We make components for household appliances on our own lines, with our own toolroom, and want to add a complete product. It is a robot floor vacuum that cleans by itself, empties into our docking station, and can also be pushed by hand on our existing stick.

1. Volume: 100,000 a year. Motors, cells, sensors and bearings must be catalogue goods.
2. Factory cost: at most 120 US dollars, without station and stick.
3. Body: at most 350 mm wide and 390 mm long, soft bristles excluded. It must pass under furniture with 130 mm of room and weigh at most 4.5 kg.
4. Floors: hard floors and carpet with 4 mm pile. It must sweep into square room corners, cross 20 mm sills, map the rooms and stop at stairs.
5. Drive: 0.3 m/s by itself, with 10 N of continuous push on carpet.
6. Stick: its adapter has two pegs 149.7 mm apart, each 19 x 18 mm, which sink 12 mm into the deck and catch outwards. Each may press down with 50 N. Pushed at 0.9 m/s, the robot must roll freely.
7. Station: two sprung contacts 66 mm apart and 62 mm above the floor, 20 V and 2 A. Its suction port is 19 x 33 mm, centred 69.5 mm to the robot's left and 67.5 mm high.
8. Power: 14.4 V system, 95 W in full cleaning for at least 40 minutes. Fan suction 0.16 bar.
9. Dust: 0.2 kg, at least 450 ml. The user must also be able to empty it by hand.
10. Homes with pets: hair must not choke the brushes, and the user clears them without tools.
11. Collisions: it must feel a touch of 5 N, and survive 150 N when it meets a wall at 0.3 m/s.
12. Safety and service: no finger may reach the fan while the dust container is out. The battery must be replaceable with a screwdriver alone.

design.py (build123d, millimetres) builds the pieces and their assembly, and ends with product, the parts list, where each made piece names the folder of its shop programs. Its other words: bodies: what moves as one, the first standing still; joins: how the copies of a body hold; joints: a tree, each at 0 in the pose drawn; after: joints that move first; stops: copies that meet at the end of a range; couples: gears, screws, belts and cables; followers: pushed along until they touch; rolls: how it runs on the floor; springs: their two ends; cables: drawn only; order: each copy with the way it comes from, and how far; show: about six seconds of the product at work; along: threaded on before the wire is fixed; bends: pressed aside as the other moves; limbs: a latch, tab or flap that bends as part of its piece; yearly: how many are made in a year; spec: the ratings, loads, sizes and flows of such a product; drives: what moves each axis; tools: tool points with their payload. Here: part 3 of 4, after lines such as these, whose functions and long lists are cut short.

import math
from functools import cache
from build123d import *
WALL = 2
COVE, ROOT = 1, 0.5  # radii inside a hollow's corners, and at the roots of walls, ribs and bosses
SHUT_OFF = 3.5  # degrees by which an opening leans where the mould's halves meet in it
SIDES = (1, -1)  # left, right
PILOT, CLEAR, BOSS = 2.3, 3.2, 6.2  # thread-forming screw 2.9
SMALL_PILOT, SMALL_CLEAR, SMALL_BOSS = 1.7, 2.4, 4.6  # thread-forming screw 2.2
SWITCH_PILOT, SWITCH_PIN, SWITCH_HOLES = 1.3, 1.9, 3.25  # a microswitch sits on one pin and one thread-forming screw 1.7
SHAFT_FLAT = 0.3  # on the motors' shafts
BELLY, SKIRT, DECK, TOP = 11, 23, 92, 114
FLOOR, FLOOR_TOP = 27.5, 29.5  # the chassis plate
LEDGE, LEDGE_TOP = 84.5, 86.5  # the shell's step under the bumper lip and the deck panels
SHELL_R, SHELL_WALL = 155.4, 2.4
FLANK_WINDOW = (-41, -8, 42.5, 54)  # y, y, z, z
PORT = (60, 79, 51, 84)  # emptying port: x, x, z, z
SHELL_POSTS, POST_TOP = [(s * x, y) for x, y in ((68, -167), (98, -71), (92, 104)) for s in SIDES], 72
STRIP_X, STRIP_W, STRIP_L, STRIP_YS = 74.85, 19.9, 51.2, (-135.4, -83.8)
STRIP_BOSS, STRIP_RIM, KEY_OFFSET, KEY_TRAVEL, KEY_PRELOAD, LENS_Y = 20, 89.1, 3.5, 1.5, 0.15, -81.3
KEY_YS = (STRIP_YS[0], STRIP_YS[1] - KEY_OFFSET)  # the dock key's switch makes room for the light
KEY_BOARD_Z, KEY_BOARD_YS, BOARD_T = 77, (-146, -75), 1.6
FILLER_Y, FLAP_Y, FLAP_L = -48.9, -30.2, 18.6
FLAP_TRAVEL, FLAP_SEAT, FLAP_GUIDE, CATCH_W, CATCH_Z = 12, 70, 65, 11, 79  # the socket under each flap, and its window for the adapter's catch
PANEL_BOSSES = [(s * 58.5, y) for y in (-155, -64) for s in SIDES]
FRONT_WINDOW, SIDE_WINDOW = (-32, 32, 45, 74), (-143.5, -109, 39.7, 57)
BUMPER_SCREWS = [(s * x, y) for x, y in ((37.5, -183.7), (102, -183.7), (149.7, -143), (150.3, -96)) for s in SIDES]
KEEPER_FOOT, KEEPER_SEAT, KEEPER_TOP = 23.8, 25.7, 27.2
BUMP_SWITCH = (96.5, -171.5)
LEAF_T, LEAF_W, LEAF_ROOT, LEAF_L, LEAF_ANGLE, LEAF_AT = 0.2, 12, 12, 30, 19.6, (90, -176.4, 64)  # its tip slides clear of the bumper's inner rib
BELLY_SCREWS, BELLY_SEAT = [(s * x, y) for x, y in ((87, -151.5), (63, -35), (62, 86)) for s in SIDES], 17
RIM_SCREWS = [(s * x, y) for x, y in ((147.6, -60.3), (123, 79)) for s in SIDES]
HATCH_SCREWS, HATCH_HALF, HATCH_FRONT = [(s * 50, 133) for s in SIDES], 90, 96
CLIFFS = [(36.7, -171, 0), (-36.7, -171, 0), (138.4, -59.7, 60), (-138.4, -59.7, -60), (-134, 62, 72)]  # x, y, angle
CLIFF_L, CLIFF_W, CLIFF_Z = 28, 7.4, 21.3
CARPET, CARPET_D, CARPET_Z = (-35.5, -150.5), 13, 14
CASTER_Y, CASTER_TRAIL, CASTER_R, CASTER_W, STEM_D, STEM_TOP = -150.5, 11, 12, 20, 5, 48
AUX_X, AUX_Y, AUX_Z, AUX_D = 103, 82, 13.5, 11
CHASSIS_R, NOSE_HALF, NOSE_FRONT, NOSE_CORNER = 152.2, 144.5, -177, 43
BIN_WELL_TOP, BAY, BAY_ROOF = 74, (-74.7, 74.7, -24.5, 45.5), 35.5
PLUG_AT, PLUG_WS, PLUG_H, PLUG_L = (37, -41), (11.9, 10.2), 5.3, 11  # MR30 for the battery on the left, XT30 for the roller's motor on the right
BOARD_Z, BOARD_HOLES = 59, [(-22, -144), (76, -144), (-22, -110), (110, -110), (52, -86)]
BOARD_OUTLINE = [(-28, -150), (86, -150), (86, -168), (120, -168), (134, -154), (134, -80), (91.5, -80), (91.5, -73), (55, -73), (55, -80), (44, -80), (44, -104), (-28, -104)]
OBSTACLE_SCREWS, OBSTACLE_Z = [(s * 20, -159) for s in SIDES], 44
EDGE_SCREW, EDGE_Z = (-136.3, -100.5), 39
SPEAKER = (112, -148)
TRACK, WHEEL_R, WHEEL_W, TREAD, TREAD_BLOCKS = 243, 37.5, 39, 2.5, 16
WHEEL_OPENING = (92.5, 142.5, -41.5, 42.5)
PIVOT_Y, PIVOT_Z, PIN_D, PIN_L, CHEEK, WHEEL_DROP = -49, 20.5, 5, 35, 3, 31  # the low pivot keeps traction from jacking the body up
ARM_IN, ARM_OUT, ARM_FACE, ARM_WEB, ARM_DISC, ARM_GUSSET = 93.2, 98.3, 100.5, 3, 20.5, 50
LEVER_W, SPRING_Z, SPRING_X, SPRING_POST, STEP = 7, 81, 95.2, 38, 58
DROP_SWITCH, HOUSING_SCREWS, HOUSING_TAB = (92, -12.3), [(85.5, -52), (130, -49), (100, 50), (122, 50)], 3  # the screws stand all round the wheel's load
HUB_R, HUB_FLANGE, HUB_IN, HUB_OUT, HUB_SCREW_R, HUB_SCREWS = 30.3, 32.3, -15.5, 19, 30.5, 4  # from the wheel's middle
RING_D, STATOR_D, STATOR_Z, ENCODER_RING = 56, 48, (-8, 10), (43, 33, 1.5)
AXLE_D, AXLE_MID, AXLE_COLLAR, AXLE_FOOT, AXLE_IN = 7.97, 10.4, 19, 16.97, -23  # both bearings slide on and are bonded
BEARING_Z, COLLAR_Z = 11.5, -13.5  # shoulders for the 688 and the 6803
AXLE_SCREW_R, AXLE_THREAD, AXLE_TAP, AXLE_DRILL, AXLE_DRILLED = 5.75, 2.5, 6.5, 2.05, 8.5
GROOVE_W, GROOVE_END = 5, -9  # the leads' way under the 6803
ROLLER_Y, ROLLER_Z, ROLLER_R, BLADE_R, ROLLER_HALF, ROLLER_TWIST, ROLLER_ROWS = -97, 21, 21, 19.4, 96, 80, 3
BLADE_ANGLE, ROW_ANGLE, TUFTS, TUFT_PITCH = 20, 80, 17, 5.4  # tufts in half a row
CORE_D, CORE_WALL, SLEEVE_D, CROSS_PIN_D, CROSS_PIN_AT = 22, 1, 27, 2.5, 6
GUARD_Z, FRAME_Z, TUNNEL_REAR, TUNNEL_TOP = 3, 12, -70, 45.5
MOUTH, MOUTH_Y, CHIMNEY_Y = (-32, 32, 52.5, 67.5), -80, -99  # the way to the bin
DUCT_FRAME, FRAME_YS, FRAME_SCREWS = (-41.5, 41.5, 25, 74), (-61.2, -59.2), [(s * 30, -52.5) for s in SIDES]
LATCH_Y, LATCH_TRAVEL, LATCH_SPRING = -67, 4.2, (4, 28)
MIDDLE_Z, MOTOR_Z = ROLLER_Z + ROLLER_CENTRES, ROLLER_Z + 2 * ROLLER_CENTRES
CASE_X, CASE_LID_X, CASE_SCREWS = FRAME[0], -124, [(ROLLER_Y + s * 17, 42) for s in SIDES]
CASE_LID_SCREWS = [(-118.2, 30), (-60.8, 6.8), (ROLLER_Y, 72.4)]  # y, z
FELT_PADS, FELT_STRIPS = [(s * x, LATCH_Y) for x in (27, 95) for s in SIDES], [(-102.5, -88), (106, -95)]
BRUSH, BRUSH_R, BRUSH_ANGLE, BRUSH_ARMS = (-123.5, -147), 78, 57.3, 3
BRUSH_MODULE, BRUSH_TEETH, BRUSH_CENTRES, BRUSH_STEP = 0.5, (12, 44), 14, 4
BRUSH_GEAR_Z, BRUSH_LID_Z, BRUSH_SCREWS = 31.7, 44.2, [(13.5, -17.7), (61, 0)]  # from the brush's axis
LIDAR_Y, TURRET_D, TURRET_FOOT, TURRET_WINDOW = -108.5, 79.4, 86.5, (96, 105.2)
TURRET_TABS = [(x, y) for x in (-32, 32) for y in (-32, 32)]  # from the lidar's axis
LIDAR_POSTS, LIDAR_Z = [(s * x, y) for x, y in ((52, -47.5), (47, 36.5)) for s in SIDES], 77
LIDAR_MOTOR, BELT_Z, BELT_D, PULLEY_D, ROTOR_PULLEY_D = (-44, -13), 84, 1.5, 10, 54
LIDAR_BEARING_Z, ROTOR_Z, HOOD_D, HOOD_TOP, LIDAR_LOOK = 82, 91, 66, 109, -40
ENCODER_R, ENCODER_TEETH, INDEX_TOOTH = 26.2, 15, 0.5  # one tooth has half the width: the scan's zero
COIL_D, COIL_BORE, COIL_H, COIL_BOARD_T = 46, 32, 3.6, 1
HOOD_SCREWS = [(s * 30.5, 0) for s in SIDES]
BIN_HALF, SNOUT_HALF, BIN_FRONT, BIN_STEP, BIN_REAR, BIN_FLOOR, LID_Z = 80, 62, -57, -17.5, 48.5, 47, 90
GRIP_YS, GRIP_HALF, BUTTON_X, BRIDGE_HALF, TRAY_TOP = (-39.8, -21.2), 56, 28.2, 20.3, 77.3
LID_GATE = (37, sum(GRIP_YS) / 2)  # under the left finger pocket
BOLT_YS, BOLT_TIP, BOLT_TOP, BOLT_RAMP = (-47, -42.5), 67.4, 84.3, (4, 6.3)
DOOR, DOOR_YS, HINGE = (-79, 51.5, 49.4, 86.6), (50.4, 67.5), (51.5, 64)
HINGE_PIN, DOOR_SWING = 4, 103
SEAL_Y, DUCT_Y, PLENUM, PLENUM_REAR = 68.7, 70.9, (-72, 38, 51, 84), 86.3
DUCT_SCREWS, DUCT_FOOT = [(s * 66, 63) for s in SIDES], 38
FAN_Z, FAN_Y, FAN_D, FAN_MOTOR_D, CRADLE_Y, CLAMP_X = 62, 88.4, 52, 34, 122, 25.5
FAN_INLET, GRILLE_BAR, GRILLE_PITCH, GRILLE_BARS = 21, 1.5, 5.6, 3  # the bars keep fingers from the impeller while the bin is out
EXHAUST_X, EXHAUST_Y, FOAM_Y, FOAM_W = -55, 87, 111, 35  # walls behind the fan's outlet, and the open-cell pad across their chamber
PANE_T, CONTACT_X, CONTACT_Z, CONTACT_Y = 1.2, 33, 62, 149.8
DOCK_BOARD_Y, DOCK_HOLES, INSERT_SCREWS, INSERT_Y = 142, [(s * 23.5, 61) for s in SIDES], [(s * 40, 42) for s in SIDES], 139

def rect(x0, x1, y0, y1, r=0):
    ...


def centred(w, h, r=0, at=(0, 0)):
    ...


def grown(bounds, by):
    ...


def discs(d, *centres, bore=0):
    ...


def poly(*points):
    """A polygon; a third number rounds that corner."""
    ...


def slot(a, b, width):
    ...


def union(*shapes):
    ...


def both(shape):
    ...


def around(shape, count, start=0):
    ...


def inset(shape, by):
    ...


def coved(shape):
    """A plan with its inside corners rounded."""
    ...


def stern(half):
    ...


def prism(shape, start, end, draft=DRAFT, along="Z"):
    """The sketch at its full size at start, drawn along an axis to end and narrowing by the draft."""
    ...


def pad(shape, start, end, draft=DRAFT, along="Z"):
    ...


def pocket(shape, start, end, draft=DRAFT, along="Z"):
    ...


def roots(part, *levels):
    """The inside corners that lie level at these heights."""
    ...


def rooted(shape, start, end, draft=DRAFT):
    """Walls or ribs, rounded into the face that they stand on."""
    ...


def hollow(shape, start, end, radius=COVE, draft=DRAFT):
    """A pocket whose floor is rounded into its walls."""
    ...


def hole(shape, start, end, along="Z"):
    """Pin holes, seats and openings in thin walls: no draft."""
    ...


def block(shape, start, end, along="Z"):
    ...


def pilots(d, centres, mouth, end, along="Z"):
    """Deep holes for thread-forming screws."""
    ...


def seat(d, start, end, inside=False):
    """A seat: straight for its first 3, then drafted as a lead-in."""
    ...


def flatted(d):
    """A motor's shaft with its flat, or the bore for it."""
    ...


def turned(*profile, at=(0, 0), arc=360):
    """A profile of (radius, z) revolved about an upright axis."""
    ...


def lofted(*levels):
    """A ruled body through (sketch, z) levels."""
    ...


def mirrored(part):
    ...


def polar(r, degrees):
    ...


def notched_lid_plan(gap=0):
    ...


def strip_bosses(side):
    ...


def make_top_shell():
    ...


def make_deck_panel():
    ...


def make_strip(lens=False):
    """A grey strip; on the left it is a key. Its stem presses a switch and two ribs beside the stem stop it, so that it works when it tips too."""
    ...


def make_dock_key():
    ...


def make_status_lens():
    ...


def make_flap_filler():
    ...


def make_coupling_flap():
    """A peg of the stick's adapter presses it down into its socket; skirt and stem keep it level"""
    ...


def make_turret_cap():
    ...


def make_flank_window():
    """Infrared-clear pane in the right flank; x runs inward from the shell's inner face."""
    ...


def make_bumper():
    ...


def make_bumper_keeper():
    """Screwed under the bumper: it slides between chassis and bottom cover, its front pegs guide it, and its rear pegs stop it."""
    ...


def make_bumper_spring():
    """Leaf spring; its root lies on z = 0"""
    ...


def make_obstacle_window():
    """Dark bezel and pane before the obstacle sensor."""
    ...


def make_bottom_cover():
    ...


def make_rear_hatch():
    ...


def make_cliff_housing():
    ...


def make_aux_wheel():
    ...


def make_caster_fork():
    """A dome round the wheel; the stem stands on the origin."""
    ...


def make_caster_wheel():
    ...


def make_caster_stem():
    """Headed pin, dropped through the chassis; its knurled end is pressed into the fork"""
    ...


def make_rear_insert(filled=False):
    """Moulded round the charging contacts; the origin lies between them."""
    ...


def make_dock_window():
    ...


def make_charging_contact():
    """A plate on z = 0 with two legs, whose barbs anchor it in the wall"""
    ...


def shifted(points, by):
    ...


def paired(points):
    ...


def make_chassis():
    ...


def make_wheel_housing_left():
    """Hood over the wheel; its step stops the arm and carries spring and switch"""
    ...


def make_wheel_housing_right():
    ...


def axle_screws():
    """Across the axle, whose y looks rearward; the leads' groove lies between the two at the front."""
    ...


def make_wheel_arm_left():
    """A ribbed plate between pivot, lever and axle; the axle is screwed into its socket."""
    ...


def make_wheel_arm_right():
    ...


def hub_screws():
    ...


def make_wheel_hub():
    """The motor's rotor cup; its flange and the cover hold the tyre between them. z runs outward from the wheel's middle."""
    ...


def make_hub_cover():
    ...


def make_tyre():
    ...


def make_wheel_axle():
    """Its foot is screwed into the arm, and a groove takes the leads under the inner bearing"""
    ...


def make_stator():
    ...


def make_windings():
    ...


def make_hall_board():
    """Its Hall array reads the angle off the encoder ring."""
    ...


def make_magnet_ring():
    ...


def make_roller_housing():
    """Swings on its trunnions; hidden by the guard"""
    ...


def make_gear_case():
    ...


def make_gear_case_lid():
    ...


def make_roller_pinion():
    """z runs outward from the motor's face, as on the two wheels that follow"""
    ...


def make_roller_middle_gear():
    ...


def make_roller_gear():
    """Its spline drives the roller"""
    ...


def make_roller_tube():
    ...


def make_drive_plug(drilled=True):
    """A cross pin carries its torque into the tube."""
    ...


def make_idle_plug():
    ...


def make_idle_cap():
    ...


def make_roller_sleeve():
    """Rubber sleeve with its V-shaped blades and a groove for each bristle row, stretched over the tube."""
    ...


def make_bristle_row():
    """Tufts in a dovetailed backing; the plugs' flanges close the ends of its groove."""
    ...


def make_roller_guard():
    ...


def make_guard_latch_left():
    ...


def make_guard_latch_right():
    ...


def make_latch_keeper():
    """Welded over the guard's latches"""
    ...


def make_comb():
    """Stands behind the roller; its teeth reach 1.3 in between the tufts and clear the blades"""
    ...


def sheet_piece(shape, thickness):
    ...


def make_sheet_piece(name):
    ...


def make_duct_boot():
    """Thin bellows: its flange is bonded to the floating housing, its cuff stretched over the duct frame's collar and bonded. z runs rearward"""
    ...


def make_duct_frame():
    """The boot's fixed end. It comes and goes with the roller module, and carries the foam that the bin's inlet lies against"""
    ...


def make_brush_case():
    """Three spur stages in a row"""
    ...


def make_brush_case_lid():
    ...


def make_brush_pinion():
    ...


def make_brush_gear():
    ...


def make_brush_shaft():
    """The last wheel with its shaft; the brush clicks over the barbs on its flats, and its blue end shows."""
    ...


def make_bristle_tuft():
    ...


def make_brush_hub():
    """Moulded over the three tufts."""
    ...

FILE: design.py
# ---------------------------------------------------------------- lidar; the origin lies on its axis

def make_lidar_base():
    """Carries bearing, motor, coil and cap"""
    top, plate = LIDAR_Z + WALL, rect(-57.5, 57.5, -52.5, 41.5, 5) - union(rect(-24, 24, -60, -38, 4), rect(38, 70, -26, 26, 4))
    with BuildPart() as base:
        block(plate, LIDAR_Z, top)
        add(rooted(discs(19.6), top, LIDAR_BEARING_Z, 0))
        seat(16.85, LIDAR_BEARING_Z, LIDAR_BEARING_Z + 5)  # bearing 6803, bonded
        # the cap's wall stands on a ring, which ribs tie to the posts; the ring is open for the belt
        belt_way = Rot(Z=math.degrees(math.atan2(*LIDAR_MOTOR[::-1]))) * rect(0, 50, -13.4, 13.4)
        ring = discs(TURRET_D - 0.4, bore=TURRET_D - 4.4) - belt_way - union(rect(-24, 24, -60, 0), rect(0, 70, -18, 18))
        ribs = union(*[Rot(Z=math.degrees(math.atan2(y, x))) * rect(TURRET_D / 2 - 2, math.hypot(x, y), s * 3.4, s * 5.2) for x, y in LIDAR_POSTS for s in SIDES])
        walls = union(ring, (ribs & rect(-52.4, 52.4, -44, 41)) - belt_way, discs(5, *TURRET_TABS))
        add(rooted(coved(walls), top, TURRET_FOOT) & prism(plate, top, TURRET_FOOT, 0))
        pocket(discs(13), LIDAR_Z, LIDAR_BEARING_Z + 5)
        pilots(SMALL_PILOT, TURRET_TABS, TURRET_FOOT, top)
        hole(union(discs(CLEAR, *LIDAR_POSTS), discs(6.1, LIDAR_MOTOR), discs(2.2, *shifted([(0, -8.5), (0, 8.5)], LIDAR_MOTOR)), slot((0, -20), (0, -25.5), 3)), LIDAR_Z, top)
    return base.part


def belt_groove(pitch_d, rim):
    """Points of a vee groove for the round belt, from the bottom up."""
    floor = (pitch_d - BELT_D) / 2
    return [(rim, BELT_Z - 1.4), (floor, BELT_Z - 0.5), (floor, BELT_Z + 0.5), (rim, BELT_Z + 1.4)]


def make_lidar_rotor():
    """Turntable with its belt groove and the encoder's teeth"""
    low, under, rim = LIDAR_BEARING_Z - 0.6, ROTOR_Z - WALL, ROTOR_PULLEY_D / 2 + 0.6
    with BuildPart() as rotor:
        add(turned((11.9, ROTOR_Z), (HOOD_D / 2, ROTOR_Z), (HOOD_D / 2, under), (rim, under), *belt_groove(ROTOR_PULLEY_D, rim)[::-1], (rim, low), (24.8, low), (24.7, under),
                   (15.1, under), (15, LIDAR_BEARING_Z), (11.7, LIDAR_BEARING_Z)))
        seat(26.2, LIDAR_BEARING_Z + 5, LIDAR_BEARING_Z, inside=True)  # bearing 6803, bonded
        widths = [5.4 * (1 if k else INDEX_TOOTH) for k in range(ENCODER_TEETH)]
        teeth = union(*[Rot(Z=k * 360 / ENCODER_TEETH) * rect(24, 29, -width / 2, width / 2) for k, width in enumerate(widths)])
        block(teeth & discs(2 * ENCODER_R + 1, bore=2 * ENCODER_R - 1), low, low - 1.5)
        block(rect(-23.6, 23.6, -20, 16.6) - rect(-22.1, 22.1, -18.5, 15.1) - rect(-18, 18, -30, 0), ROTOR_Z, ROTOR_Z + 2.5)
        hole(discs(SMALL_CLEAR, (19, 0), *HOOD_SCREWS), under, ROTOR_Z)
    return rotor.part


def hood_apertures():
    return prism(union(discs(10, (-9, 100.5)), discs(7, (12, 100.5))), -22, -60, 0, "Y")


def make_lidar_hood():
    with BuildPart() as hood:
        pad(discs(HOOD_D), ROTOR_Z, HOOD_TOP, 1)
        pocket(discs(HOOD_D - 3.2), ROTOR_Z, HOOD_TOP - 1.6, 1)
        add(prism(discs(SMALL_BOSS + 0.3, *HOOD_SCREWS), HOOD_TOP - 1, ROTOR_Z) & prism(discs(HOOD_D - 1), ROTOR_Z, HOOD_TOP, 1))
        hole(discs(SMALL_PILOT, *HOOD_SCREWS), ROTOR_Z, ROTOR_Z + 6)
        add(hood_apertures(), mode=Mode.SUBTRACT)
    return hood.part


def make_lidar_pulley():
    rim = PULLEY_D / 2 + 0.6
    with BuildPart() as pulley:
        add(turned((0, 81), (rim, 81), *belt_groove(PULLEY_D, rim), (rim, 86.2), (0, 86.2)))
        hole(flatted(1.96), 81, 86.2)
    return pulley.part


def make_lidar_belt():
    """From the rotor's axis to the motor's, along x."""
    reach, r1, r2 = math.hypot(*LIDAR_MOTOR), ROTOR_PULLEY_D / 2, PULLEY_D / 2
    a = math.degrees(math.acos((r1 - r2) / reach))
    (x1, y1), (x2, y2) = polar(r1, a), shifted([polar(r2, a)], (reach, 0))[0]
    with BuildPart() as belt:
        with BuildLine() as middle:
            Line((x1, y1), (x2, y2))
            ThreePointArc((x2, y2), (reach + r2, 0), (x2, -y2))
            Line((x2, -y2), (x1, -y1))
            ThreePointArc((x1, -y1), (-r1, 0), (x1, y1))
        with BuildSketch(Plane(origin=(x1, y1, 0), z_dir=(x2 - x1, y2 - y1, 0))):
            Circle(BELT_D / 2)
        sweep(path=middle.wire())
    return belt.part


# ---------------------------------------------------------------- dust bin

def bin_plan():
    port = HINGE[0] + 4.5
    return poly((-SNOUT_HALF, BIN_FRONT, 4), (SNOUT_HALF, BIN_FRONT, 4), (SNOUT_HALF, BIN_STEP, COVE), (BIN_HALF, BIN_STEP, 4), (BIN_HALF, SEAL_Y + 0.2, 2.6),
                (port, SEAL_Y + 0.2, 2.6), (port, BIN_REAR, COVE), (-BIN_HALF, BIN_REAR, 2.6), (-BIN_HALF, BIN_STEP, 4), (-SNOUT_HALF, BIN_STEP, COVE))


def bin_room(within=0, rear=100):
    """Inside the bin's walls, with no corner tighter than 1.5."""
    return inset(inset(bin_plan(), WALL + 1.5) & rect(-100, 100, -100, rear - 1.5), within - 1.5)


def bin_openings():
    """The inlet; the door's opening and the emptying port with its flap's seat; each with the way that its slide leaves."""
    rear = (prism(rect(-74, 44, 53, 83, 2), BIN_REAR - 4, 100, 0, "Y") + prism(rect(*grown(PORT, -2), 2), SEAL_Y - 5, 100, 0, "Y")
            + prism(rect(*grown(PORT, -0.6), 2), SEAL_Y - 2, 100, 0, "Y"))
    return [(prism(rect(*MOUTH, 3), BIN_FRONT + 4, -90, 0, "Y"), "-Y"), (rear, "+Y")]


def bolt_notches(inner, outer):
    """Where the bolts pass through a wall."""
    return prism(both(rect(inner, outer, BOLT_YS[0] - 0.25, BOLT_YS[1] + 0.25)), TRAY_TOP, LID_Z, -SHUT_OFF)


def make_bin_body():
    with BuildPart() as body:
        pad(bin_plan(), LID_Z, BIN_FLOOR, 0.5)
        chamfer(body.edges().group_by(Axis.Z)[0], 1.4)  # leads it in between its seals
        hollow(bin_room(rear=SEAL_Y - 3.25), LID_Z, BIN_FLOOR + WALL, COVE, 0.5)  # the wall is thicker round the port
        pocket(bin_room(), LID_Z, PORT[3] + 2, 0.5)
        pad(rect(-BIN_HALF - 1.3, -BIN_HALF + 1, 40, 43), LID_Z, BIN_FLOOR + WALL, 0.5)  # the door's catch hooks behind this rib
        block(rect(HINGE[0] - 4.4, HINGE[0] + 7, BIN_REAR - 2, HINGE[1] + 4.2), BIN_FLOOR, BIN_FLOOR + WALL)
        hole(discs(HINGE_PIN + 0.25, HINGE), BIN_FLOOR, BIN_FLOOR + WALL)
        add(bolt_notches(SNOUT_HALF - 4, SNOUT_HALF + 1), mode=Mode.SUBTRACT)
        add([room for room, _ in bin_openings()], mode=Mode.SUBTRACT)
    return body.part


def finger_pocket(side):
    y0, y1 = GRIP_YS
    return lofted((rect(side * BRIDGE_HALF, side * GRIP_HALF, y0, y1), DECK), (rect(side * BRIDGE_HALF, side * 45, y0 + 0.9, y1 - 0.9), TRAY_TOP + 1.7))


def make_bin_lid():
    y0, y1 = GRIP_YS
    with BuildPart() as lid:
        block(notched_lid_plan(), LID_Z, DECK)
        # the two finger pockets, and the seams of the bridge between them
        for s in SIDES:
            add(lofted((rect(s * BUTTON_X, s * (GRIP_HALF + 1.2), y0 - 1.5, y1 + 1.5), LID_Z), (rect(s * BUTTON_X, s * 46, y0 - 0.7, y1 + 0.7), TRAY_TOP + 0.1)))
            add(finger_pocket(s), mode=Mode.SUBTRACT)
        hole(union(rect(-BRIDGE_HALF, BRIDGE_HALF, y0, y0 + 0.6), rect(-BRIDGE_HALF, BRIDGE_HALF, y1 - 0.6, y1)), DECK - 0.4, DECK)
        # welding tongue, guides over bolts and spring, socket for the door's pin, the door's stop
        block((bin_room(0.1) - bin_room(1.3)) & rect(-100, 100, BIN_STEP + 5, 100), LID_Z, LID_Z - 1.5)
        pad(both(union(*[rect(x, x + 1.4, BOLT_YS[0] + 0.2, BOLT_YS[1] - 0.8) for x in (32, 55)])), LID_Z, BOLT_TOP + 0.15)
        pad(centred(15, 1.3, 0, (0, (y0 + y1) / 2)), LID_Z, TRAY_TOP + 4.4)
        block(discs(HINGE_PIN + 4, HINGE, bore=HINGE_PIN + 0.25), LID_Z, DOOR[3] + 0.3)
        block(Pos(*HINGE) * Rot(Z=-DOOR_SWING) * rect(-23, -21.4, SEAL_Y - HINGE[1], 18), LID_Z, DOOR[3] + 0.3)
    return lid.part


def make_latch_tray():
    """Welded under the lid and bonded to the body's walls; it guides the buttons and keeps dust from them"""
    y = sum(GRIP_YS) / 2
    with BuildPart() as tray:
        pad(rect(-59.9, 59.9, BOLT_YS[0] - 1.9, GRIP_YS[1] + 3.3, 2), LID_Z, TRAY_TOP - 1.5, 0.5)
        hollow(rect(-58.3, 58.3, BOLT_YS[0] - 0.3, GRIP_YS[1] + 1.8, 0.6), LID_Z, TRAY_TOP, 0.4, 0.5)  # as large as the bolts' edges allow
        add(bolt_notches(57, SNOUT_HALF), mode=Mode.SUBTRACT)
        pad(union(*[rect(-8, 8, y + s * 2.2, y + s * 3.6) for s in SIDES]), TRAY_TOP, TRAY_TOP + 5)
        pad(both(rect(BUTTON_X - 1, 55, BOLT_YS[1] + 0.2, BOLT_YS[1] + 1.4)), TRAY_TOP, TRAY_TOP + 3.5)  # long guides, so that the bolts don't cock
        fillet(roots(tray.part, TRAY_TOP).filter_by(lambda edge: abs(edge.center().X) < 56), 0.4)
        pocket(discs(6, LID_GATE), TRAY_TOP, TRAY_TOP - 0.5, 30)  # room for the vestige of the lid's gate
    return tray.part


def make_bin_button_left():
    (y0, y1), low, inner = GRIP_YS, TRAY_TOP + 0.1, LATCH_SPRING[1] / 2
    y = (y0 + y1) / 2
    with BuildPart() as button:
        pad(rect(inner - 1, BUTTON_X, y0 + 0.3, y1 - 0.3), low, LID_Z - 0.3)
        block(rect(BRIDGE_HALF + LATCH_TRAVEL, BUTTON_X - 0.15, y0 + 0.45, y1 - 0.45), LID_Z - 0.3, DECK - 0.3)
        fillet(button.edges().group_by(Axis.Z)[-1].filter_by(Axis.Y), 1.2)
        pad(union(rect(inner, BUTTON_X - 2, BOLT_YS[1] - 1, y0 + 1), rect(inner, BOLT_TIP, *BOLT_YS)), low, BOLT_TOP)
        pocket(union(rect(inner + 1.6, BUTTON_X - 3.6, BOLT_YS[0] + 2, y0 + 0.3), rect(inner + 1.6, BOLT_TIP - 5, BOLT_YS[0] + 1.3, BOLT_YS[1] - 1.3)), low, BOLT_TOP - 1.8)
        pocket(rect(inner + 2, BUTTON_X - 1.8, y0 + 2.1, y1 - 2.1), low, LID_Z - 2)
        hole(poly((BRIDGE_HALF + 1, y), (BRIDGE_HALF + 3.4, y - 2), (BRIDGE_HALF + 3.4, y + 2)), LID_Z - 0.55, LID_Z)  # the arrow
        pocket(rect(inner - 2, inner, y - 2.2, y + 2.2), low, low + 4.2)  # the spring's seat
        hole(poly((BOLT_TIP - BOLT_RAMP[0], low), (BOLT_TIP + 0.1, low), (BOLT_TIP + 0.1, low + BOLT_RAMP[1])), BOLT_YS[0] - 1, BOLT_YS[1] + 1, "Y")  # lead-in
    return button.part


def make_bin_button_right():
    return mirrored(make_bin_button_left())


def filter_plan(by=0):
    return rect(*grown((DOOR[0] + 2, 44, DOOR[2] + 2, DOOR[3] - 2), by), 1.5)


def make_bin_door():
    x0, x1, z0, z1 = DOOR
    (front, rear), (hx, hy), z = DOOR_YS, HINGE, (DOOR[2] + DOOR[3]) / 2
    panes = [centred(35.4, 11.2, 1.5, (x, z + s * 7.2)) for x in (-53.7, -15, 23.7) for s in SIDES]
    with BuildPart() as door:
        for end in DOOR_YS:
            pad(rect(*DOOR), hy, end, along="Y")
        pad(centred(116.8, 29.2, 2, (-15, z)), front, front - 1.6, along="Y")  # the grille stands within the gasket
        block(discs(5, HINGE), z0 - 0.2, z1 + 0.1)
        block(discs(HINGE_PIN, HINGE), BIN_FLOOR + 0.2, LID_Z - 0.4)
        pocket(filter_plan(), rear, front + 1.6, along="Y")
        pocket(rect(45.8, 49.6, z0 + 2, z1 - 2), front, hy - 4, along="Y")
        pocket(rect(45.8, 48.8, z0 + 2, z1 - 2), rear, hy - 2.2, along="Y")
        pocket(union(*panes), front + 1.6, front - 1.6, along="Y")
        # the catch: an arm whose square barb hooks behind the bin's rib; a fingernail lifts it
        pad(rect(x0 - 4.7, x0 + 1, z - 6, z + 6), hy, rear - 0.2, along="Y")
        pad(rect(x0 - 4.7, x0 - 2.4, z - 6, z + 6), hy, 35, along="Y")
        block(poly((x0 - 3.6, 35.2), (x0 - 3, 35.2), (x0 - 1.1, 38.8), (x0 - 1.1, 40), (x0 - 3.6, 40)), z - 5, z + 5)
    return door.part


def make_bin_mesh():
    return sheet_piece(filter_plan(-0.6), 0.3)


def make_filter():
    """Pleats in a ribbed frame with a flange and a pull tab."""
    (front, rear), x0, x1, z = DOOR_YS, DOOR[0] + 4.3, 41.7, sum(DOOR[2:]) / 2
    folds = [(x0 + k * (x1 - x0) / 48, front + (4.5 if k % 2 else 15)) for k in range(49)]
    ribs = union(*[rect(x - 0.6, x + 0.6, 0, 100) for x in (-62, -32, -1, 29)], *[rect(-100, 100, z + k - 0.6, z + k + 0.6) for k in (-8, 0, 8)]) & filter_plan(-0.4)
    with BuildPart() as pleated:
        block(filter_plan(-1.4), rear, front + 3.5, "Y")
        block(ribs, rear - 6, front + 3.5, "Y")
        block(union(rect(DOOR[0] + 1, 45, BIN_FLOOR + 0.4, 88.6, 2), rect(DOOR[0] - 4.7, DOOR[0] + 6, 75, 88.6, 2)), rear, SEAL_Y, "Y")
        chamfer(pleated.edges().filter_by(Axis.X).group_by(Axis.Z)[0].sort_by(Axis.Y)[-1], 1)
        hole(filter_plan(-2.8), front, SEAL_Y, "Y")
        block(poly(*folds, *[(x, y + 1.4) for x, y in folds[::-1]]), DOOR[2] + 4.3, DOOR[3] - 4.3)
    return pleated.part


def make_filter_seal():
    """The foam band round the frame: it seals, and holds the filter in the door."""
    with BuildPart() as band:
        block(filter_plan(0.5) - filter_plan(-1.4), DOOR_YS[1], DOOR_YS[1] - 3, "Y")
    return band.part


# ---------------------------------------------------------------- air duct and fan

def make_air_duct():
    """The bin well's rear wall, the chamber between filter and fan, and the emptying tube."""
    back = DUCT_Y + WALL
    with BuildPart() as duct:
        block(rect(-83.5, 83.5, DUCT_FOOT - 0.5, 88.5, 2), DUCT_Y, back, "Y")
        pad(rect(*grown(PLENUM, WALL), 4), back, PLENUM_REAR, 1, "Y")
        add(prism(rect(*grown(PORT, 2.4), 5), back, 150, 0.5, "Y") & prism(stern(CHASSIS_R), 0, 100, 0))
        pocket(rect(*PLENUM, 2), DUCT_Y, PLENUM_REAR - WALL, 1, "Y")
        pocket(rect(*grown(PORT, 0.5), 3), DUCT_Y, 150, 0.5, "Y")
        bars = [centred(GRILLE_BAR, FAN_D, 0, ((k - (GRILLE_BARS - 1) / 2) * GRILLE_PITCH, FAN_Z)) for k in range(GRILLE_BARS)]
        hole(discs(FAN_INLET, (0, FAN_Z)) - bars, PLENUM_REAR - WALL, PLENUM_REAR, "Y")
        x, y = DUCT_SCREWS[0]
        pad(both(rect(x - 5, x + 5, DUCT_FOOT - 0.05, DUCT_FOOT + WALL + 0.05)), DUCT_Y, y - 4, 0.55, "Y")
        hole(both(slot((x, y), (x, y - 9), CLEAR)), DUCT_FOOT - 1, DUCT_FOOT + 3)
    return duct.part


def make_fan_mount():
    r = FAN_MOTOR_D / 2
    with BuildPart() as mount:
        add(turned((r - 0.2, -6.3), (r + 3.6, -6.3), (r + 3.6, -3.8), (r + 2.2, -3.8), (r + 2.2, 3.8), (r + 3.6, 3.8), (r + 3.6, 6.3), (r - 0.2, 6.3)))
    return mount.part


def make_fan_clamp():
    r, foot = FAN_MOTOR_D / 2 + 2, FAN_Z - 0.5
    side = union(discs(2 * r + 4.4, (0, FAN_Z)), rect(-CLAMP_X - 4, CLAMP_X + 4, foot, foot + 2.4)) - discs(2 * r, (0, FAN_Z))
    with BuildPart() as clamp:
        add(prism(side, -5, 5, 0, "Y") & prism(centred(2 * CLAMP_X + 7.6, 7.2, 1), foot, 90))
        hole(both(discs(CLEAR, (CLAMP_X, 0))), foot, foot + 3)
    return clamp.part


def make_fan_case():
    """z runs rearward from the inlet; the outlet looks to -x."""
    r = FAN_D / 2
    with BuildPart() as case:
        block(union(discs(FAN_D), rect(EXHAUST_X - 1.2, 0, -r, -8)), 0, 22)
        block(discs(FAN_MOTOR_D), 22, 46)
        hole(union(discs(FAN_D - 3.6), rect(EXHAUST_X - 2, 0, -r + 1.8, -9.8)), 1.8, 20.2)
        hole(discs(FAN_INLET), 0, 2)
        hole(discs(3.1), 20, 40)
        for start, end in ((0, 1.2), (20.8, 22)):
            hole(rect(EXHAUST_X - 2, EXHAUST_X + 2, -30, 0), start, end)
    return case.part


def make_fan_impeller():
    with BuildPart() as impeller:
        block(discs(44), 17, 19)
        block(discs(3), 8, 39)
        block(discs(8), 10, 17)
        block(around(slot((9, -2), (20, 7.4), 1.2), 9), 4, 17)
    return impeller.part


# ---------------------------------------------------------------- boards and bought parts

def make_main_board():
    return sheet_piece(poly(*[(x, y, 2) for x, y in BOARD_OUTLINE]) - discs(CLEAR, *BOARD_HOLES), BOARD_T)


KEY_BOARD, DOCK_BOARD = (STRIP_X - 9, STRIP_X + 9, -150.5, -70.5), (-29.5, 29.5, 48, 70)


def make_key_board():
    return sheet_piece(rect(*KEY_BOARD, 2) - discs(SMALL_CLEAR, *[(STRIP_X, y) for y in KEY_BOARD_YS]), BOARD_T)


def make_dock_board():
    return sheet_piece(rect(*DOCK_BOARD, 2) - discs(SMALL_CLEAR, *DOCK_HOLES), BOARD_T)


def make_screw(d, length, head, height, tapping=True, flange=0):
    """Pan head with a cross recess."""
    r = d / 2
    tip = [(0.1 * d, -length), (r, 0.8 * d - length)] if tapping else [(r - 0.2, -length), (r, 0.2 - length)]
    with BuildPart() as screw:
        add(turned((0, -length), *tip, (r, 0), (head / 2, 0), (head / 2, height * 0.55), (head * 0.33, height), (0, height)))
        if flange:
            block(discs(flange), 0, 0.6)
        hole(union(centred(head * 0.55, d * 0.22), centred(d * 0.22, head * 0.55)), height * 0.4, height)
    return screw.part


def make_pin(d, length):
    with BuildPart() as pin:
        block(discs(d), 0, length)
        chamfer(pin.edges().filter_by(GeomType.CIRCLE), d / 10)
    return pin.part


def make_ring(outer, bore, height):
    """Bearing rings, coils and sleeves; a coil spring at its fitted length."""
    with BuildPart() as ring:
        block(discs(outer, bore=bore), 0, height)
    return ring.part


def make_bearing_rings(bore, outer, width):
    land = bore + 0.32 * (outer - bore)
    return make_ring(land, bore, width), make_ring(outer, land + 0.05 * (outer - bore), width)


def make_motor(d, length, boss, boss_h, shaft, screws, thread):
    """Can motor: its front lies on z = 0, its screw holes along y."""
    with BuildPart() as motor:
        block(discs(d), 0, 2.5 - length)
        fillet(motor.edges().group_by(Axis.Z)[-1], 0.9)
        block(discs(d - 1), 2.5 - length, -length)
        block(discs(boss), 0, boss_h)
        block(union(discs(boss), both(centred(0.4, d / 10, 0, (d / 3, 0)))), -length, -length - 2.5)
        hole(discs(shaft + 0.04), boss_h, -8)
        hole(discs(thread, (0, screws), (0, -screws)), 0, -3.6)
    return motor.part


def make_motor_shaft(d, length):
    with BuildPart() as shaft:
        block(discs(d), -7.9, length)
        chamfer(shaft.edges().group_by(Axis.Z)[-1], 0.2)
        hole(rect(d / 2 - SHAFT_FLAT, d, -d, d), 2.5, length)
    return shaft.part


SWITCH_T, SWITCH_HINGE, SWITCH_LIFT = 5.8, (-5.4, 5.3), 12.5


def make_switch_case():
    """Lever microswitch 13 x 6; it lies on a broad side, the lever at +y."""
    with BuildPart() as case:
        block(rect(-6.4, 6.4, -1.5, 5), 0, SWITCH_T)
        chamfer(case.edges().filter_by(Axis.Z), 0.4)
        block(union(*[rect(x - 0.25, x + 0.25, -3, -1.5) for x in (-5.08, 0, 5.08)]), 2.3, 3.5)
        hole(both(discs(2, (SWITCH_HOLES, 0))), 0, SWITCH_T)
        hole(discs(1.3, SWITCH_HINGE), 1.2, 4.6)
    return case.part


def make_switch_lever():
    with BuildPart() as lever:
        block(union(discs(1.2), rect(0, 10.8, -0.15, 0.15)), 1.3, 4.5)
    return lever.part


def make_tact_switch():
    with BuildPart() as body:
        block(centred(6, 6), 0, 3.5)
        block(union(*[centred(9, 0.7, 0, (0, s * 2.25)) for s in SIDES]), 0, 0.3)
        hole(discs(3.7), 1, 3.5)
    return body.part


def make_tact_button():
    with BuildPart() as button:
        block(discs(3.5), 2.7, 5)
    return button.part


def make_battery():
    """Eight 18650 cells side by side in a sleeve, with their protection board."""
    with BuildPart() as pack:
        block(union(discs(18.6, *[((k - 3.5) * 18.5, 9.3) for k in range(8)]), rect(-64.75, 64.75, 3, 15.6)), -31, 34.3, "Y")
        block(rect(-70, 70, 2, 16.6, 2), -34.3, -31, "Y")
    return pack.part


def make_plug(width, socket):
    """A half of an in-line plug; the two meet at x = 0."""
    with BuildPart() as half:
        block(centred(width, PLUG_H, 1.5), 0, PLUG_L if socket else -PLUG_L, "X")
        if socket:
            hole(centred(width - 1.4, PLUG_H - 1.4, 0.8), 0, 6, "X")
        else:
            block(centred(width - 1.38, PLUG_H - 1.38, 0.8), 0, 5.9, "X")
    return half.part


def make_obstacle_sensor():
    with BuildPart() as sensor:
        block(rect(-32.6, 32.6, OBSTACLE_Z, 74.6, 3), -175, -163, "Y")
        block(rect(-25, 25, -164, -155.6, 2) - discs(CLEAR, *OBSTACLE_SCREWS), OBSTACLE_Z, OBSTACLE_Z + WALL)
        hole(union(discs(9, (0, 60)), discs(7, (-21, 60), (21, 60))), -175, -172, "Y")
    return sensor.part


def make_edge_sensor():
    y0, y1, _, z1 = SIDE_WINDOW
    with BuildPart() as sensor:
        block(rect(y0 - 0.4, y1 + 0.6, EDGE_Z, z1 + 1, 2), -138, -144.4, "X")
        block(rect(y0 + 9, y1 - 4, EDGE_Z + 4, z1 - 2, 1.5), -144.4, -145.2, "X")
        block(rect(-140.5, -132.8, y1 - 4, EDGE_SCREW[1] + 3.5, 1) - discs(CLEAR, EDGE_SCREW), EDGE_Z, EDGE_Z + WALL)
    return sensor.part


def make_module(w, depth, h):
    """A small sensor on its lead, with two lenses at the bottom."""
    with BuildPart() as module:
        block(centred(w, depth, 0.8), 0, h)
        hole(both(discs(min(depth - 1.4, 3), (w / 4, 0))), 0, 0.5)
    return module.part


def make_slotted_sensor():
    with BuildPart() as sensor:
        block(centred(3.6, 4.8), 0, 2.1)
        hole(centred(4, 1.9), 0.5, 2.1)
    return sensor.part


def make_range_finder():
    with BuildPart() as finder:
        block(rect(-22, 22, -18.4, 15, 1.5), ROTOR_Z, HOOD_TOP - 3)
        block(union(discs(10, (-9, 100.5)), discs(7, (12, 100.5))), -18.4, -23, "Y")
    return finder.part


def make_carpet_sensor():
    with BuildPart() as sensor:
        block(discs(CARPET_D), 0, 11)
    return sensor.part


def make_carpet_sleeve():
    return make_ring(CARPET_D + 2.2, CARPET_D - 0.2, FLOOR - CARPET_Z - 2)


def make_speaker():
    with BuildPart() as speaker:
        add(turned((0, 1.6), (5, 2), (12, 0.6), (12, 0), (14, 0), (14, 1.1), (11.4, 3.1), (6.75, 3.1), (6.75, 5), (0, 5)))
    return speaker.part


# ---------------------------------------------------------------- places

UP, DOWN, FRONT, REAR, LEFT, RIGHT = (0, 0, 1), (0, 0, -1), (0, -1, 0), (0, 1, 0), (1, 0, 0), (-1, 0, 0)
FACING = {UP: Rot(), DOWN: Rot(X=180), FRONT: Rot(X=90), REAR: Rot(X=-90), LEFT: Rot(Y=90), RIGHT: Rot(Y=-90)}


def at(x, y, z, facing=UP):
    """A place whose z looks the given way."""
    return Pos(x, y, z) * FACING[facing]


def outboard(side):
    return LEFT if side > 0 else RIGHT


def switch_place(side, middle, z):
    """A microswitch on its seat: the lever looks to the front, and its tip outboard."""
    return Plane((side * middle[0], middle[1], z + SWITCH_T * (side > 0)), (side, 0, 0), (0, 0, -side)).location


LIDAR, SIDE_BRUSH, FAN = Pos(0, LIDAR_Y), Pos(*BRUSH), at(0, FAN_Y, FAN_Z, REAR)
HEAD, BRUSH_TURNED, ROLLER = LIDAR * Rot(Z=LIDAR_LOOK), SIDE_BRUSH * Rot(Z=BRUSH_ANGLE), at(0, ROLLER_Y, ROLLER_Z, LEFT)
WHEELS = [at(s * TRACK / 2, 0, WHEEL_R, outboard(s)) for s in SIDES]
ROLLER_BEARING, IDLE_END = at(CASE_X + 1.5, ROLLER_Y, ROLLER_Z, RIGHT), at(ROLLER_HALF + 2, ROLLER_Y, ROLLER_Z, LEFT)
ROLLER_MOTOR, LIDAR_DRIVE = at(CASE_X, ROLLER_Y, MOTOR_Z, RIGHT), LIDAR * Pos(*LIDAR_MOTOR, LIDAR_Z)
BRUSH_MOTOR = SIDE_BRUSH * at(3 * BRUSH_CENTRES, 0, BRUSH_LID_Z + WALL, DOWN)
SWITCH_SEATS = [(s, middle, z) for middle, z in ((BUMP_SWITCH, FLOOR_TOP), (DROP_SWITCH, STEP + WALL)) for s in SIDES]
SWITCHES = [switch_place(*seat) for seat in SWITCH_SEATS]
LEAVES = [Plane((s * LEAF_AT[0], *LEAF_AT[1:]), (-s, 0, 0), FRONT).location for s in SIDES]
COILS = [LIDAR * at(0, 0, LIDAR_Z + WALL), LIDAR * at(0, 0, ROTOR_Z - WALL, DOWN)]
CLIFF_PLACES = [Pos(x, y) * Rot(Z=a) for x, y, a in CLIFFS]
KEYS = [Pos(STRIP_X, y, KEY_BOARD_Z + BOARD_T) for y in KEY_YS]
FLANK_X, FLANK_Y, FLANK_Z = SHELL_WALL + 0.3 - SHELL_R, sum(FLANK_WINDOW[:2]) / 2, sum(FLANK_WINDOW[2:]) / 2
BATTERY_Y, PLUG_Z, GRIP_Y, SPRING_FROM = sum(BAY[2:]) / 2, FLOOR - PLUG_H / 2, sum(GRIP_YS) / 2, PIVOT_Y + LEVER_W / 2
FLANK_SEAT = Pos(-WHEEL_OPENING[1] - WALL, 0, FLOOR_TOP) * Rot(Y=0.5)  # the right wheel housing's drafted side
STICK_SEAT = Pos(STRIP_X + 3, FLAP_Y - FLAP_L / 2 - 2.05, FLOOR_TOP) * Rot(X=-0.5) * Pos(Z=CATCH_Z - FLOOR_TOP)  # the left socket's drafted front
PLUGS = [Pos(s * PLUG_AT[0], PLUG_AT[1], PLUG_Z) * Rot(Z=90 - s * 90) for s in SIDES]
INLET_WALL = Pos(0, BIN_FRONT + WALL, LID_Z) * Rot(X=0.5) * Pos(Z=-LID_Z)  # the inside of the bin's drafted front
LATCH_SPRINGS = [(LATCH_Y, GUARD_Z + 4.1), (GRIP_Y, TRAY_TOP + 2.2)]

# The body holds each arm on its stop with 9.6 N x 49 = 470 N mm against the spring's 315, so the arm stays there up to 7.5 N of traction (0.28 N m).
# Beyond that the wheel reaches down, as it must on a sill.
# Coil springs: wire, outer diameter, active coils, free and fitted length, ends
SPRINGS = {"Wheel spring": (0.55, 6.4, 40, 32, SPRING_POST - SPRING_FROM, "hooks"), "Latch spring": (0.4, LATCH_SPRING[0], 24, 38, LATCH_SPRING[1], "closed"),
           "Flap spring": (0.5, 7.6, 8, 29, DECK - WALL - FLAP_SEAT, "closed")}


def make_spring(name):
    wire, outer, _, _, fitted, _ = SPRINGS[name]
    return make_ring(outer, outer - 2 * wire, fitted)


if __name__ == "__main__":
    screw, small_screw, switch_screw = make_screw(2.9, 9.5, 5.5, 2.41), make_screw(2.2, 6.5, 4.2, 1.83), make_screw(1.7, 9.5, 3.2, 1.41)
    flanged_screw, m2_screw, m25_screw = make_screw(2.2, 5.5, 4.2, 1.83, flange=6.4), make_screw(2, 5, 4, 1.6, False), make_screw(2.5, 5, 5, 2.1, False)
    axle_screw = make_screw(AXLE_THREAD, 8, 5, 2.1, False)
    inner_688, outer_688 = make_bearing_rings(8, 16, 5)
    inner_683, outer_683 = make_bearing_rings(3, 7, 3)
    inner_6803, outer_6803 = make_bearing_rings(17, 26, 5)
    strip, filler, flap, cliff_housing, aux_wheel = make_strip(), make_flap_filler(), make_coupling_flap(), make_cliff_housing(), make_aux_wheel()
    hub, hub_cover, tyre, axle = make_wheel_hub(), make_hub_cover(), make_tyre(), make_wheel_axle()
    stator, windings, hall_board, magnet_ring = make_stator(), make_windings(), make_hall_board(), make_magnet_ring()
    bristle_row, brush_gear, tuft, switch, lever = make_bristle_row(), make_brush_gear(), make_bristle_tuft(), make_switch_case(), make_switch_lever()
    assembly = Compound(children=[
        Location() * make_chassis(),  # Chassis-1
        Location() * make_top_shell(),  # Top shell-1
        *[at(x, y, POST_TOP - WALL, DOWN) * screw for x, y in SHELL_POSTS],  # Shell screw

        Location() * make_deck_panel(),  # Deck panel-1
        *[Pos(-STRIP_X, y) * Rot(Z=a) * strip for y, a in zip(STRIP_YS, (0, 180))],  # Strip
        Pos(STRIP_X, STRIP_YS[0]) * strip,  # Power key-1
        Pos(STRIP_X, STRIP_YS[1]) * Rot(Z=180) * make_dock_key(),  # Dock key-1
        Pos(STRIP_X, LENS_Y, DECK + 0.2) * make_status_lens(),  # Status lens-1
        *[Pos(s * STRIP_X, FILLER_Y) * filler for s in SIDES],  # Flap filler
        *[Pos(s * STRIP_X, FLAP_Y) * flap for s in SIDES],  # Coupling flap
        *[Pos(s * STRIP_X, FLAP_Y, FLAP_SEAT) * make_spring("Flap spring") for s in SIDES],  # Flap spring
        *[at(s * STRIP_X, FLAP_Y, FLAP_GUIDE, DOWN) * flanged_screw for s in SIDES],  # Flap screw
        *[at(x, y, LEDGE, DOWN) * flanged_screw for x, y in strip_bosses(1)],  # Key screw
        *[at(x, y, LEDGE, DOWN) * flanged_screw for x, y in strip_bosses(-1) + PANEL_BOSSES + paired([(STRIP_X, FILLER_Y)])],  # Deck screw
        Pos(Z=KEY_BOARD_Z) * make_key_board(),  # Key board-1
        *[key * make_tact_switch() for key in KEYS],  # Key switch
        *[key * make_tact_button() for key in KEYS],  # Key switch button
        *[at(STRIP_X, y, KEY_BOARD_Z, DOWN) * small_screw for y in KEY_BOARD_YS],  # Key board screw
        Pos(X=FLANK_X) * make_flank_window(),  # Flank window-1
        FLANK_SEAT * at(-4.5, FLANK_Y, FLANK_Z - FLOOR_TOP, LEFT) * Rot(Z=90) * make_module(26, 8, 4.5),  # Flank sensor-1
        STICK_SEAT * at(0, -2.5, 0, REAR) * make_module(9, 6, 2.5),  # Stick sensor-1

        Location() * make_bumper(),  # Bumper-1
        Location() * make_bumper_keeper(),  # Bumper keeper-1
        *[at(x, y, KEEPER_SEAT, DOWN) * small_screw for x, y in BUMPER_SCREWS],  # Bumper screw
        *[leaf * make_bumper_spring() for leaf in LEAVES],  # Bumper spring
        *[leaf * Pos(5, 0, LEAF_T) * small_screw for leaf in LEAVES],  # Spring screw
        *[place * switch for place in SWITCHES],  # Microswitch
        *[place * Pos(*SWITCH_HINGE) * Rot(Z=SWITCH_LIFT) * lever for place in SWITCHES],  # Microswitch lever
        *[at(s * (x - SWITCH_HOLES), y, z + SWITCH_T) * switch_screw for s, (x, y), z in SWITCH_SEATS],  # Switch screw
        Location() * make_obstacle_sensor(),  # Obstacle sensor-1
        Location() * make_obstacle_window(),  # Obstacle window-1
        Location() * make_edge_sensor(),  # Edge sensor-1
        *[at(x, y, z + WALL) * screw for (x, y), z in zip(OBSTACLE_SCREWS + [EDGE_SCREW], (OBSTACLE_Z, OBSTACLE_Z, EDGE_Z))],  # Sensor screw
        *[place * cliff_housing for place in CLIFF_PLACES],  # Cliff housing
        *[place * Pos(Z=CLIFF_Z + 1.2) * make_module(25.2, 4.6, 10) for place in CLIFF_PLACES],  # Cliff sensor
        Pos(*CARPET, CARPET_Z) * make_carpet_sensor(),  # Carpet sensor-1
        Pos(*CARPET, CARPET_Z + 2) * make_carpet_sleeve(),  # Carpet sleeve-1
        Pos(*SPEAKER, FLOOR_TOP) * make_speaker(),  # Speaker-1
        Pos(Z=BOARD_Z) * make_main_board(),  # Main board-1
        *[at(x, y, BOARD_Z + BOARD_T) * screw for x, y in BOARD_HOLES],  # Board screw
        Pos(0, BATTERY_Y, BAY_ROOF - 18.6) * make_battery(),  # Battery-1
        PLUGS[0] * make_plug(PLUG_WS[0], False),  # Battery plug-1
        PLUGS[0] * make_plug(PLUG_WS[0], True),  # Battery socket-1
        PLUGS[1] * make_plug(PLUG_WS[1], False),  # Motor plug-1
        PLUGS[1] * make_plug(PLUG_WS[1], True),  # Motor socket-1
        Pos(0, BATTERY_Y, BAY_ROOF - 20) * make_sheet_piece("Battery pad"),  # Battery pad-1

        Location() * make_bottom_cover(),  # Bottom cover-1
        Location() * make_rear_hatch(),  # Rear hatch-1
        *[at(x, y, z, DOWN) * screw for places, z in ((BELLY_SCREWS, BELLY_SEAT), (RIM_SCREWS + HATCH_SCREWS, FLOOR - WALL)) for x, y in places],  # Cover screw
        *[at(s * AUX_X, AUX_Y, AUX_Z, LEFT) * aux_wheel for s in SIDES],  # Auxiliary wheel
        *[at(s * AUX_X - 10, AUX_Y, AUX_Z, LEFT) * make_pin(2, 20) for s in SIDES],  # Auxiliary pin
        Pos(0, CASTER_Y) * make_caster_fork(),  # Caster fork-1
        Pos(0, CASTER_Y, STEM_TOP - 21.8) * make_caster_stem(),  # Caster stem-1
        at(0, CASTER_Y + CASTER_TRAIL, CASTER_R, LEFT) * make_caster_wheel(),  # Caster wheel-1
        at(-15, CASTER_Y + CASTER_TRAIL, CASTER_R, LEFT) * make_pin(3, 30),  # Caster pin-1

        Location() * make_wheel_housing_left(),  # Left wheel housing-1
        Location() * make_wheel_housing_right(),  # Right wheel housing-1
        *[at(x, y, FLOOR_TOP + HOUSING_TAB) * screw for x, y in paired(HOUSING_SCREWS)],  # Housing screw
        Location() * make_wheel_arm_left(),  # Left wheel arm-1
        Location() * make_wheel_arm_right(),  # Right wheel arm-1
        *[at(s * (WHEEL_OPENING[0] - CHEEK), PIVOT_Y, PIVOT_Z, outboard(s)) * make_pin(PIN_D, PIN_L) for s in SIDES],  # Pivot pin
        *[at(s * SPRING_X, SPRING_FROM, SPRING_Z, REAR) * make_spring("Wheel spring") for s in SIDES],  # Wheel spring
        *[wheel * axle for wheel in WHEELS],  # Wheel axle
        *[wheel * at(x, y, AXLE_IN - ARM_WEB, DOWN) * axle_screw for wheel in WHEELS for x, y in axle_screws()],  # Axle screw
        *[wheel * Pos(0, -AXLE_SCREW_R, AXLE_IN + 1) * make_ring(GROOVE_W - 0.04, 4.2, 9) for wheel in WHEELS],  # Lead sleeve
        *[wheel * stator for wheel in WHEELS],  # Stator
        *[wheel * windings for wheel in WHEELS],  # Windings
        *[wheel * hall_board for wheel in WHEELS],  # Hall board
        *[wheel * magnet_ring for wheel in WHEELS],  # Magnet ring
        *[wheel * Pos(Z=HUB_IN) * make_ring(*ENCODER_RING) for wheel in WHEELS],  # Encoder ring
        *[wheel * Pos(Z=BEARING_Z) * inner_688 for wheel in WHEELS],  # Wheel bearing inner
        *[wheel * Pos(Z=BEARING_Z) * outer_688 for wheel in WHEELS],  # Wheel bearing outer
        *[wheel * Pos(Z=COLLAR_Z - 5) * inner_6803 for wheel in WHEELS],  # Cover bearing inner
        *[wheel * Pos(Z=COLLAR_Z - 5) * outer_6803 for wheel in WHEELS],  # Cover bearing outer
        *[wheel * hub for wheel in WHEELS],  # Wheel hub
        *[wheel * hub_cover for wheel in WHEELS],  # Hub cover
        *[wheel * at(x, y, HUB_IN - WALL, DOWN) * small_screw for wheel in WHEELS for x, y in hub_screws()],  # Hub screw
        *[wheel * tyre for wheel in WHEELS],  # Tyre

        Location() * make_roller_housing(),  # Roller housing-1
        at(0, MOUTH_Y, sum(MOUTH[2:]) / 2, REAR) * make_duct_boot(),  # Duct boot-1
        Location() * make_duct_frame(),  # Duct frame-1
        at(0, FRAME_YS[1] + 3, 0, FRONT) * make_sheet_piece("Inlet gasket"),  # Inlet gasket-1
        *[at(x, y, FLOOR - WALL, DOWN) * screw for x, y in FRAME_SCREWS],  # Frame screw
        Location() * make_gear_case(),  # Gear case-1
        *[at(CASE_X - WALL, y, z, RIGHT) * screw for y, z in CASE_SCREWS],  # Case screw
        Location() * make_gear_case_lid(),  # Gear case lid-1
        *[at(CASE_LID_X - WALL, y, z, RIGHT) * small_screw for y, z in CASE_LID_SCREWS],  # Case lid screw
        ROLLER_MOTOR * make_motor(27.7, 37.8, 10, 2, 2.3, 8, 2.5),  # Roller motor-1
        ROLLER_MOTOR * make_motor_shaft(2.3, 12),  # Roller motor shaft-1
        *[ROLLER_MOTOR * Pos(0, s * 8, WALL) * m25_screw for s in SIDES],  # Roller motor screw
        ROLLER_MOTOR * make_roller_pinion(),  # Roller pinion-1
        at(CASE_X, ROLLER_Y, MIDDLE_Z, RIGHT) * make_roller_middle_gear(),  # Roller middle gear-1
        at(CASE_X - 1, ROLLER_Y, MIDDLE_Z, RIGHT) * make_pin(3, 18),  # Middle gear pin-1
        at(CASE_X, ROLLER_Y, ROLLER_Z, RIGHT) * make_roller_gear(),  # Roller gear-1
        ROLLER_BEARING * inner_688,  # Roller bearing inner-1
        ROLLER_BEARING * outer_688,  # Roller bearing outer-1
        at(CASE_X + 2.7, ROLLER_Y, ROLLER_Z, LEFT) * make_sheet_piece("Felt ring"),  # Felt ring-1
        ROLLER * make_roller_tube(),  # Roller tube-1
        ROLLER * make_roller_sleeve(),  # Roller sleeve-1
        *[ROLLER * Rot(Z=ROW_ANGLE + k * 360 / ROLLER_ROWS) * bristle_row for k in range(ROLLER_ROWS)],  # Bristle row
        at(1 - ROLLER_HALF, ROLLER_Y, ROLLER_Z, RIGHT) * make_drive_plug(),  # Drive plug-1
        at(1 - ROLLER_HALF + CROSS_PIN_AT, ROLLER_Y - CORE_D / 2, ROLLER_Z, REAR) * make_pin(CROSS_PIN_D, CORE_D),  # Cross pin-1
        IDLE_END * Pos(Z=-3) * make_idle_plug(),  # Idle plug-1
        IDLE_END * Pos(Z=-9) * make_pin(3, 12),  # Idle pin-1
        IDLE_END * inner_683,  # Idle bearing inner-1
        IDLE_END * outer_683,  # Idle bearing outer-1
        IDLE_END * make_idle_cap(),  # Idle cap-1
        Location() * make_roller_guard(),  # Roller guard-1
        Location() * make_guard_latch_left(),  # Left guard latch-1
        Location() * make_guard_latch_right(),  # Right guard latch-1
        *[at(-LATCH_SPRING[1] / 2, y, z, LEFT) * make_spring("Latch spring") for y, z in LATCH_SPRINGS],  # Latch spring
        Location() * make_latch_keeper(),  # Latch keeper-1
        Location() * make_comb(),  # Comb-1
        at(0, ROLLER_Y + 18, GUARD_Z, DOWN) * make_sheet_piece("Guard lip"),  # Guard lip-1
        *[at(x, y, GUARD_Z, DOWN) * make_sheet_piece("Felt pad") for x, y in FELT_PADS],  # Felt pad
        *[at(x, y, GUARD_Z, DOWN) * make_sheet_piece("Felt strip") for x, y in FELT_STRIPS],  # Felt strip

        SIDE_BRUSH * make_brush_case(),  # Brush case-1
        SIDE_BRUSH * make_brush_case_lid(),  # Brush case lid-1
        *[SIDE_BRUSH * at(x, y, BRUSH_LID_Z + WALL) * screw for x, y in BRUSH_SCREWS],  # Brush case screw
        BRUSH_MOTOR * make_motor(24.4, 30.8, 6, 1.6, 2, 8.5, 2),  # Brush motor-1
        BRUSH_MOTOR * make_motor_shaft(2, 7),  # Brush motor shaft-1
        *[motor * Pos(0, s * 8.5, WALL) * m2_screw for motor in (BRUSH_MOTOR, LIDAR_DRIVE) for s in SIDES],  # Motor screw
        SIDE_BRUSH * Pos(3 * BRUSH_CENTRES, 0, BRUSH_GEAR_Z + 2 * BRUSH_STEP - 0.3) * make_brush_pinion(),  # Brush pinion-1
        *[SIDE_BRUSH * Pos((k + 1) * BRUSH_CENTRES, 0, BRUSH_GEAR_Z + k * BRUSH_STEP) * brush_gear for k in range(2)],  # Brush gear
        *[SIDE_BRUSH * Pos((k + 1) * BRUSH_CENTRES, 0, FLOOR_TOP + 0.1) * make_pin(2, 16) for k in range(2)],  # Brush gear pin
        BRUSH_TURNED * make_brush_shaft(),  # Brush shaft-1
        BRUSH_TURNED * make_brush_hub(),  # Brush hub-1
        *[BRUSH_TURNED * Rot(Z=k * 360 / BRUSH_ARMS) * tuft for k in range(BRUSH_ARMS)],  # Bristle tuft

        LIDAR * make_lidar_base(),  # Lidar base-1
        *[LIDAR * at(x, y, LIDAR_Z + WALL) * screw for x, y in LIDAR_POSTS],  # Lidar screw
        LIDAR_DRIVE * make_motor(24.4, 12.3, 6, 1.2, 2, 8.5, 2),  # Lidar motor-1
        LIDAR_DRIVE * make_motor_shaft(2, 8),  # Lidar motor shaft-1
        LIDAR * Pos(*LIDAR_MOTOR) * make_lidar_pulley(),  # Lidar pulley-1
        LIDAR * Pos(Z=BELT_Z) * Rot(Z=math.degrees(math.atan2(*LIDAR_MOTOR[::-1]))) * make_lidar_belt(),  # Lidar belt-1
        LIDAR * Pos(Z=LIDAR_BEARING_Z) * inner_6803,  # Lidar bearing inner-1
        LIDAR * Pos(Z=LIDAR_BEARING_Z) * outer_6803,  # Lidar bearing outer-1
        *[place * make_ring(COIL_D, COIL_BORE, COIL_BOARD_T) for place in COILS],  # Coil board
        *[place * Pos(Z=COIL_BOARD_T) * make_ring(COIL_D - 1, COIL_BORE + 1, COIL_H) for place in COILS],  # Power coil
        LIDAR * at(0, -ENCODER_R, LIDAR_Z + WALL) * make_slotted_sensor(),  # Lidar encoder-1
        HEAD * make_lidar_rotor(),  # Lidar rotor-1
        HEAD * make_range_finder(),  # Range finder-1
        HEAD * Pos(Z=HOOD_TOP - 3) * make_sheet_piece("Finder pad"),  # Finder pad-1
        HEAD * make_lidar_hood(),  # Lidar hood-1
        *[HEAD * at(x, y, ROTOR_Z - WALL, DOWN) * small_screw for x, y in HOOD_SCREWS],  # Hood screw
        LIDAR * make_turret_cap(),  # Turret cap-1
        *[LIDAR * at(x, y, TURRET_FOOT + 1.4) * small_screw for x, y in TURRET_TABS],  # Cap screw

        Location() * make_bin_body(),  # Bin body-1
        Location() * make_bin_lid(),  # Bin lid-1
        Location() * make_latch_tray(),  # Latch tray-1
        Location() * make_bin_button_left(),  # Left bin button-1
        Location() * make_bin_button_right(),  # Right bin button-1
        Location() * make_bin_door(),  # Bin door-1
        at(0, DOOR_YS[0], 0, FRONT) * make_sheet_piece("Door gasket"),  # Door gasket-1
        at(0, DOOR_YS[0] + 1.9, 0, FRONT) * make_bin_mesh(),  # Bin mesh-1
        Location() * make_filter(),  # Filter-1
        Location() * make_filter_seal(),  # Filter seal-1
        at(0, SEAL_Y, 0, FRONT) * make_sheet_piece("Emptying flap"),  # Emptying flap-1
        INLET_WALL * at(0, 1, 0, FRONT) * make_sheet_piece("Inlet flap"),  # Inlet flap-1
        Location() * make_air_duct(),  # Air duct-1
        *[at(x, y, DUCT_FOOT + WALL) * screw for x, y in DUCT_SCREWS],  # Duct screw
        at(0, DUCT_Y, 0, FRONT) * make_sheet_piece("Duct gasket"),  # Duct gasket-1
        at(0, PLENUM_REAR, FAN_Z, REAR) * make_sheet_piece("Fan gasket"),  # Fan gasket-1
        FAN * make_fan_case(),  # Fan-1
        FAN * make_fan_impeller(),  # Fan impeller-1
        at(0, CRADLE_Y, FAN_Z, REAR) * make_fan_mount(),  # Fan mount-1
        Pos(Y=CRADLE_Y) * make_fan_clamp(),  # Fan clamp-1
        *[at(s * CLAMP_X, CRADLE_Y, FAN_Z + 1.9) * screw for s in SIDES],  # Clamp screw
        at(EXHAUST_X - 0.6 - FOAM_W / 2, FOAM_Y, FLOOR_TOP + 29, REAR) * make_sheet_piece("Exhaust foam"),  # Exhaust foam-1

        Pos(0, CONTACT_Y, CONTACT_Z) * make_rear_insert(),  # Rear insert-1
        *[at(x, INSERT_Y - 2.2, z, FRONT) * screw for x, z in INSERT_SCREWS],  # Insert screw
        Location() * make_dock_window(),  # Dock window-1
        *[at(s * CONTACT_X, CONTACT_Y, CONTACT_Z, REAR) * make_charging_contact() for s in SIDES],  # Charging contact
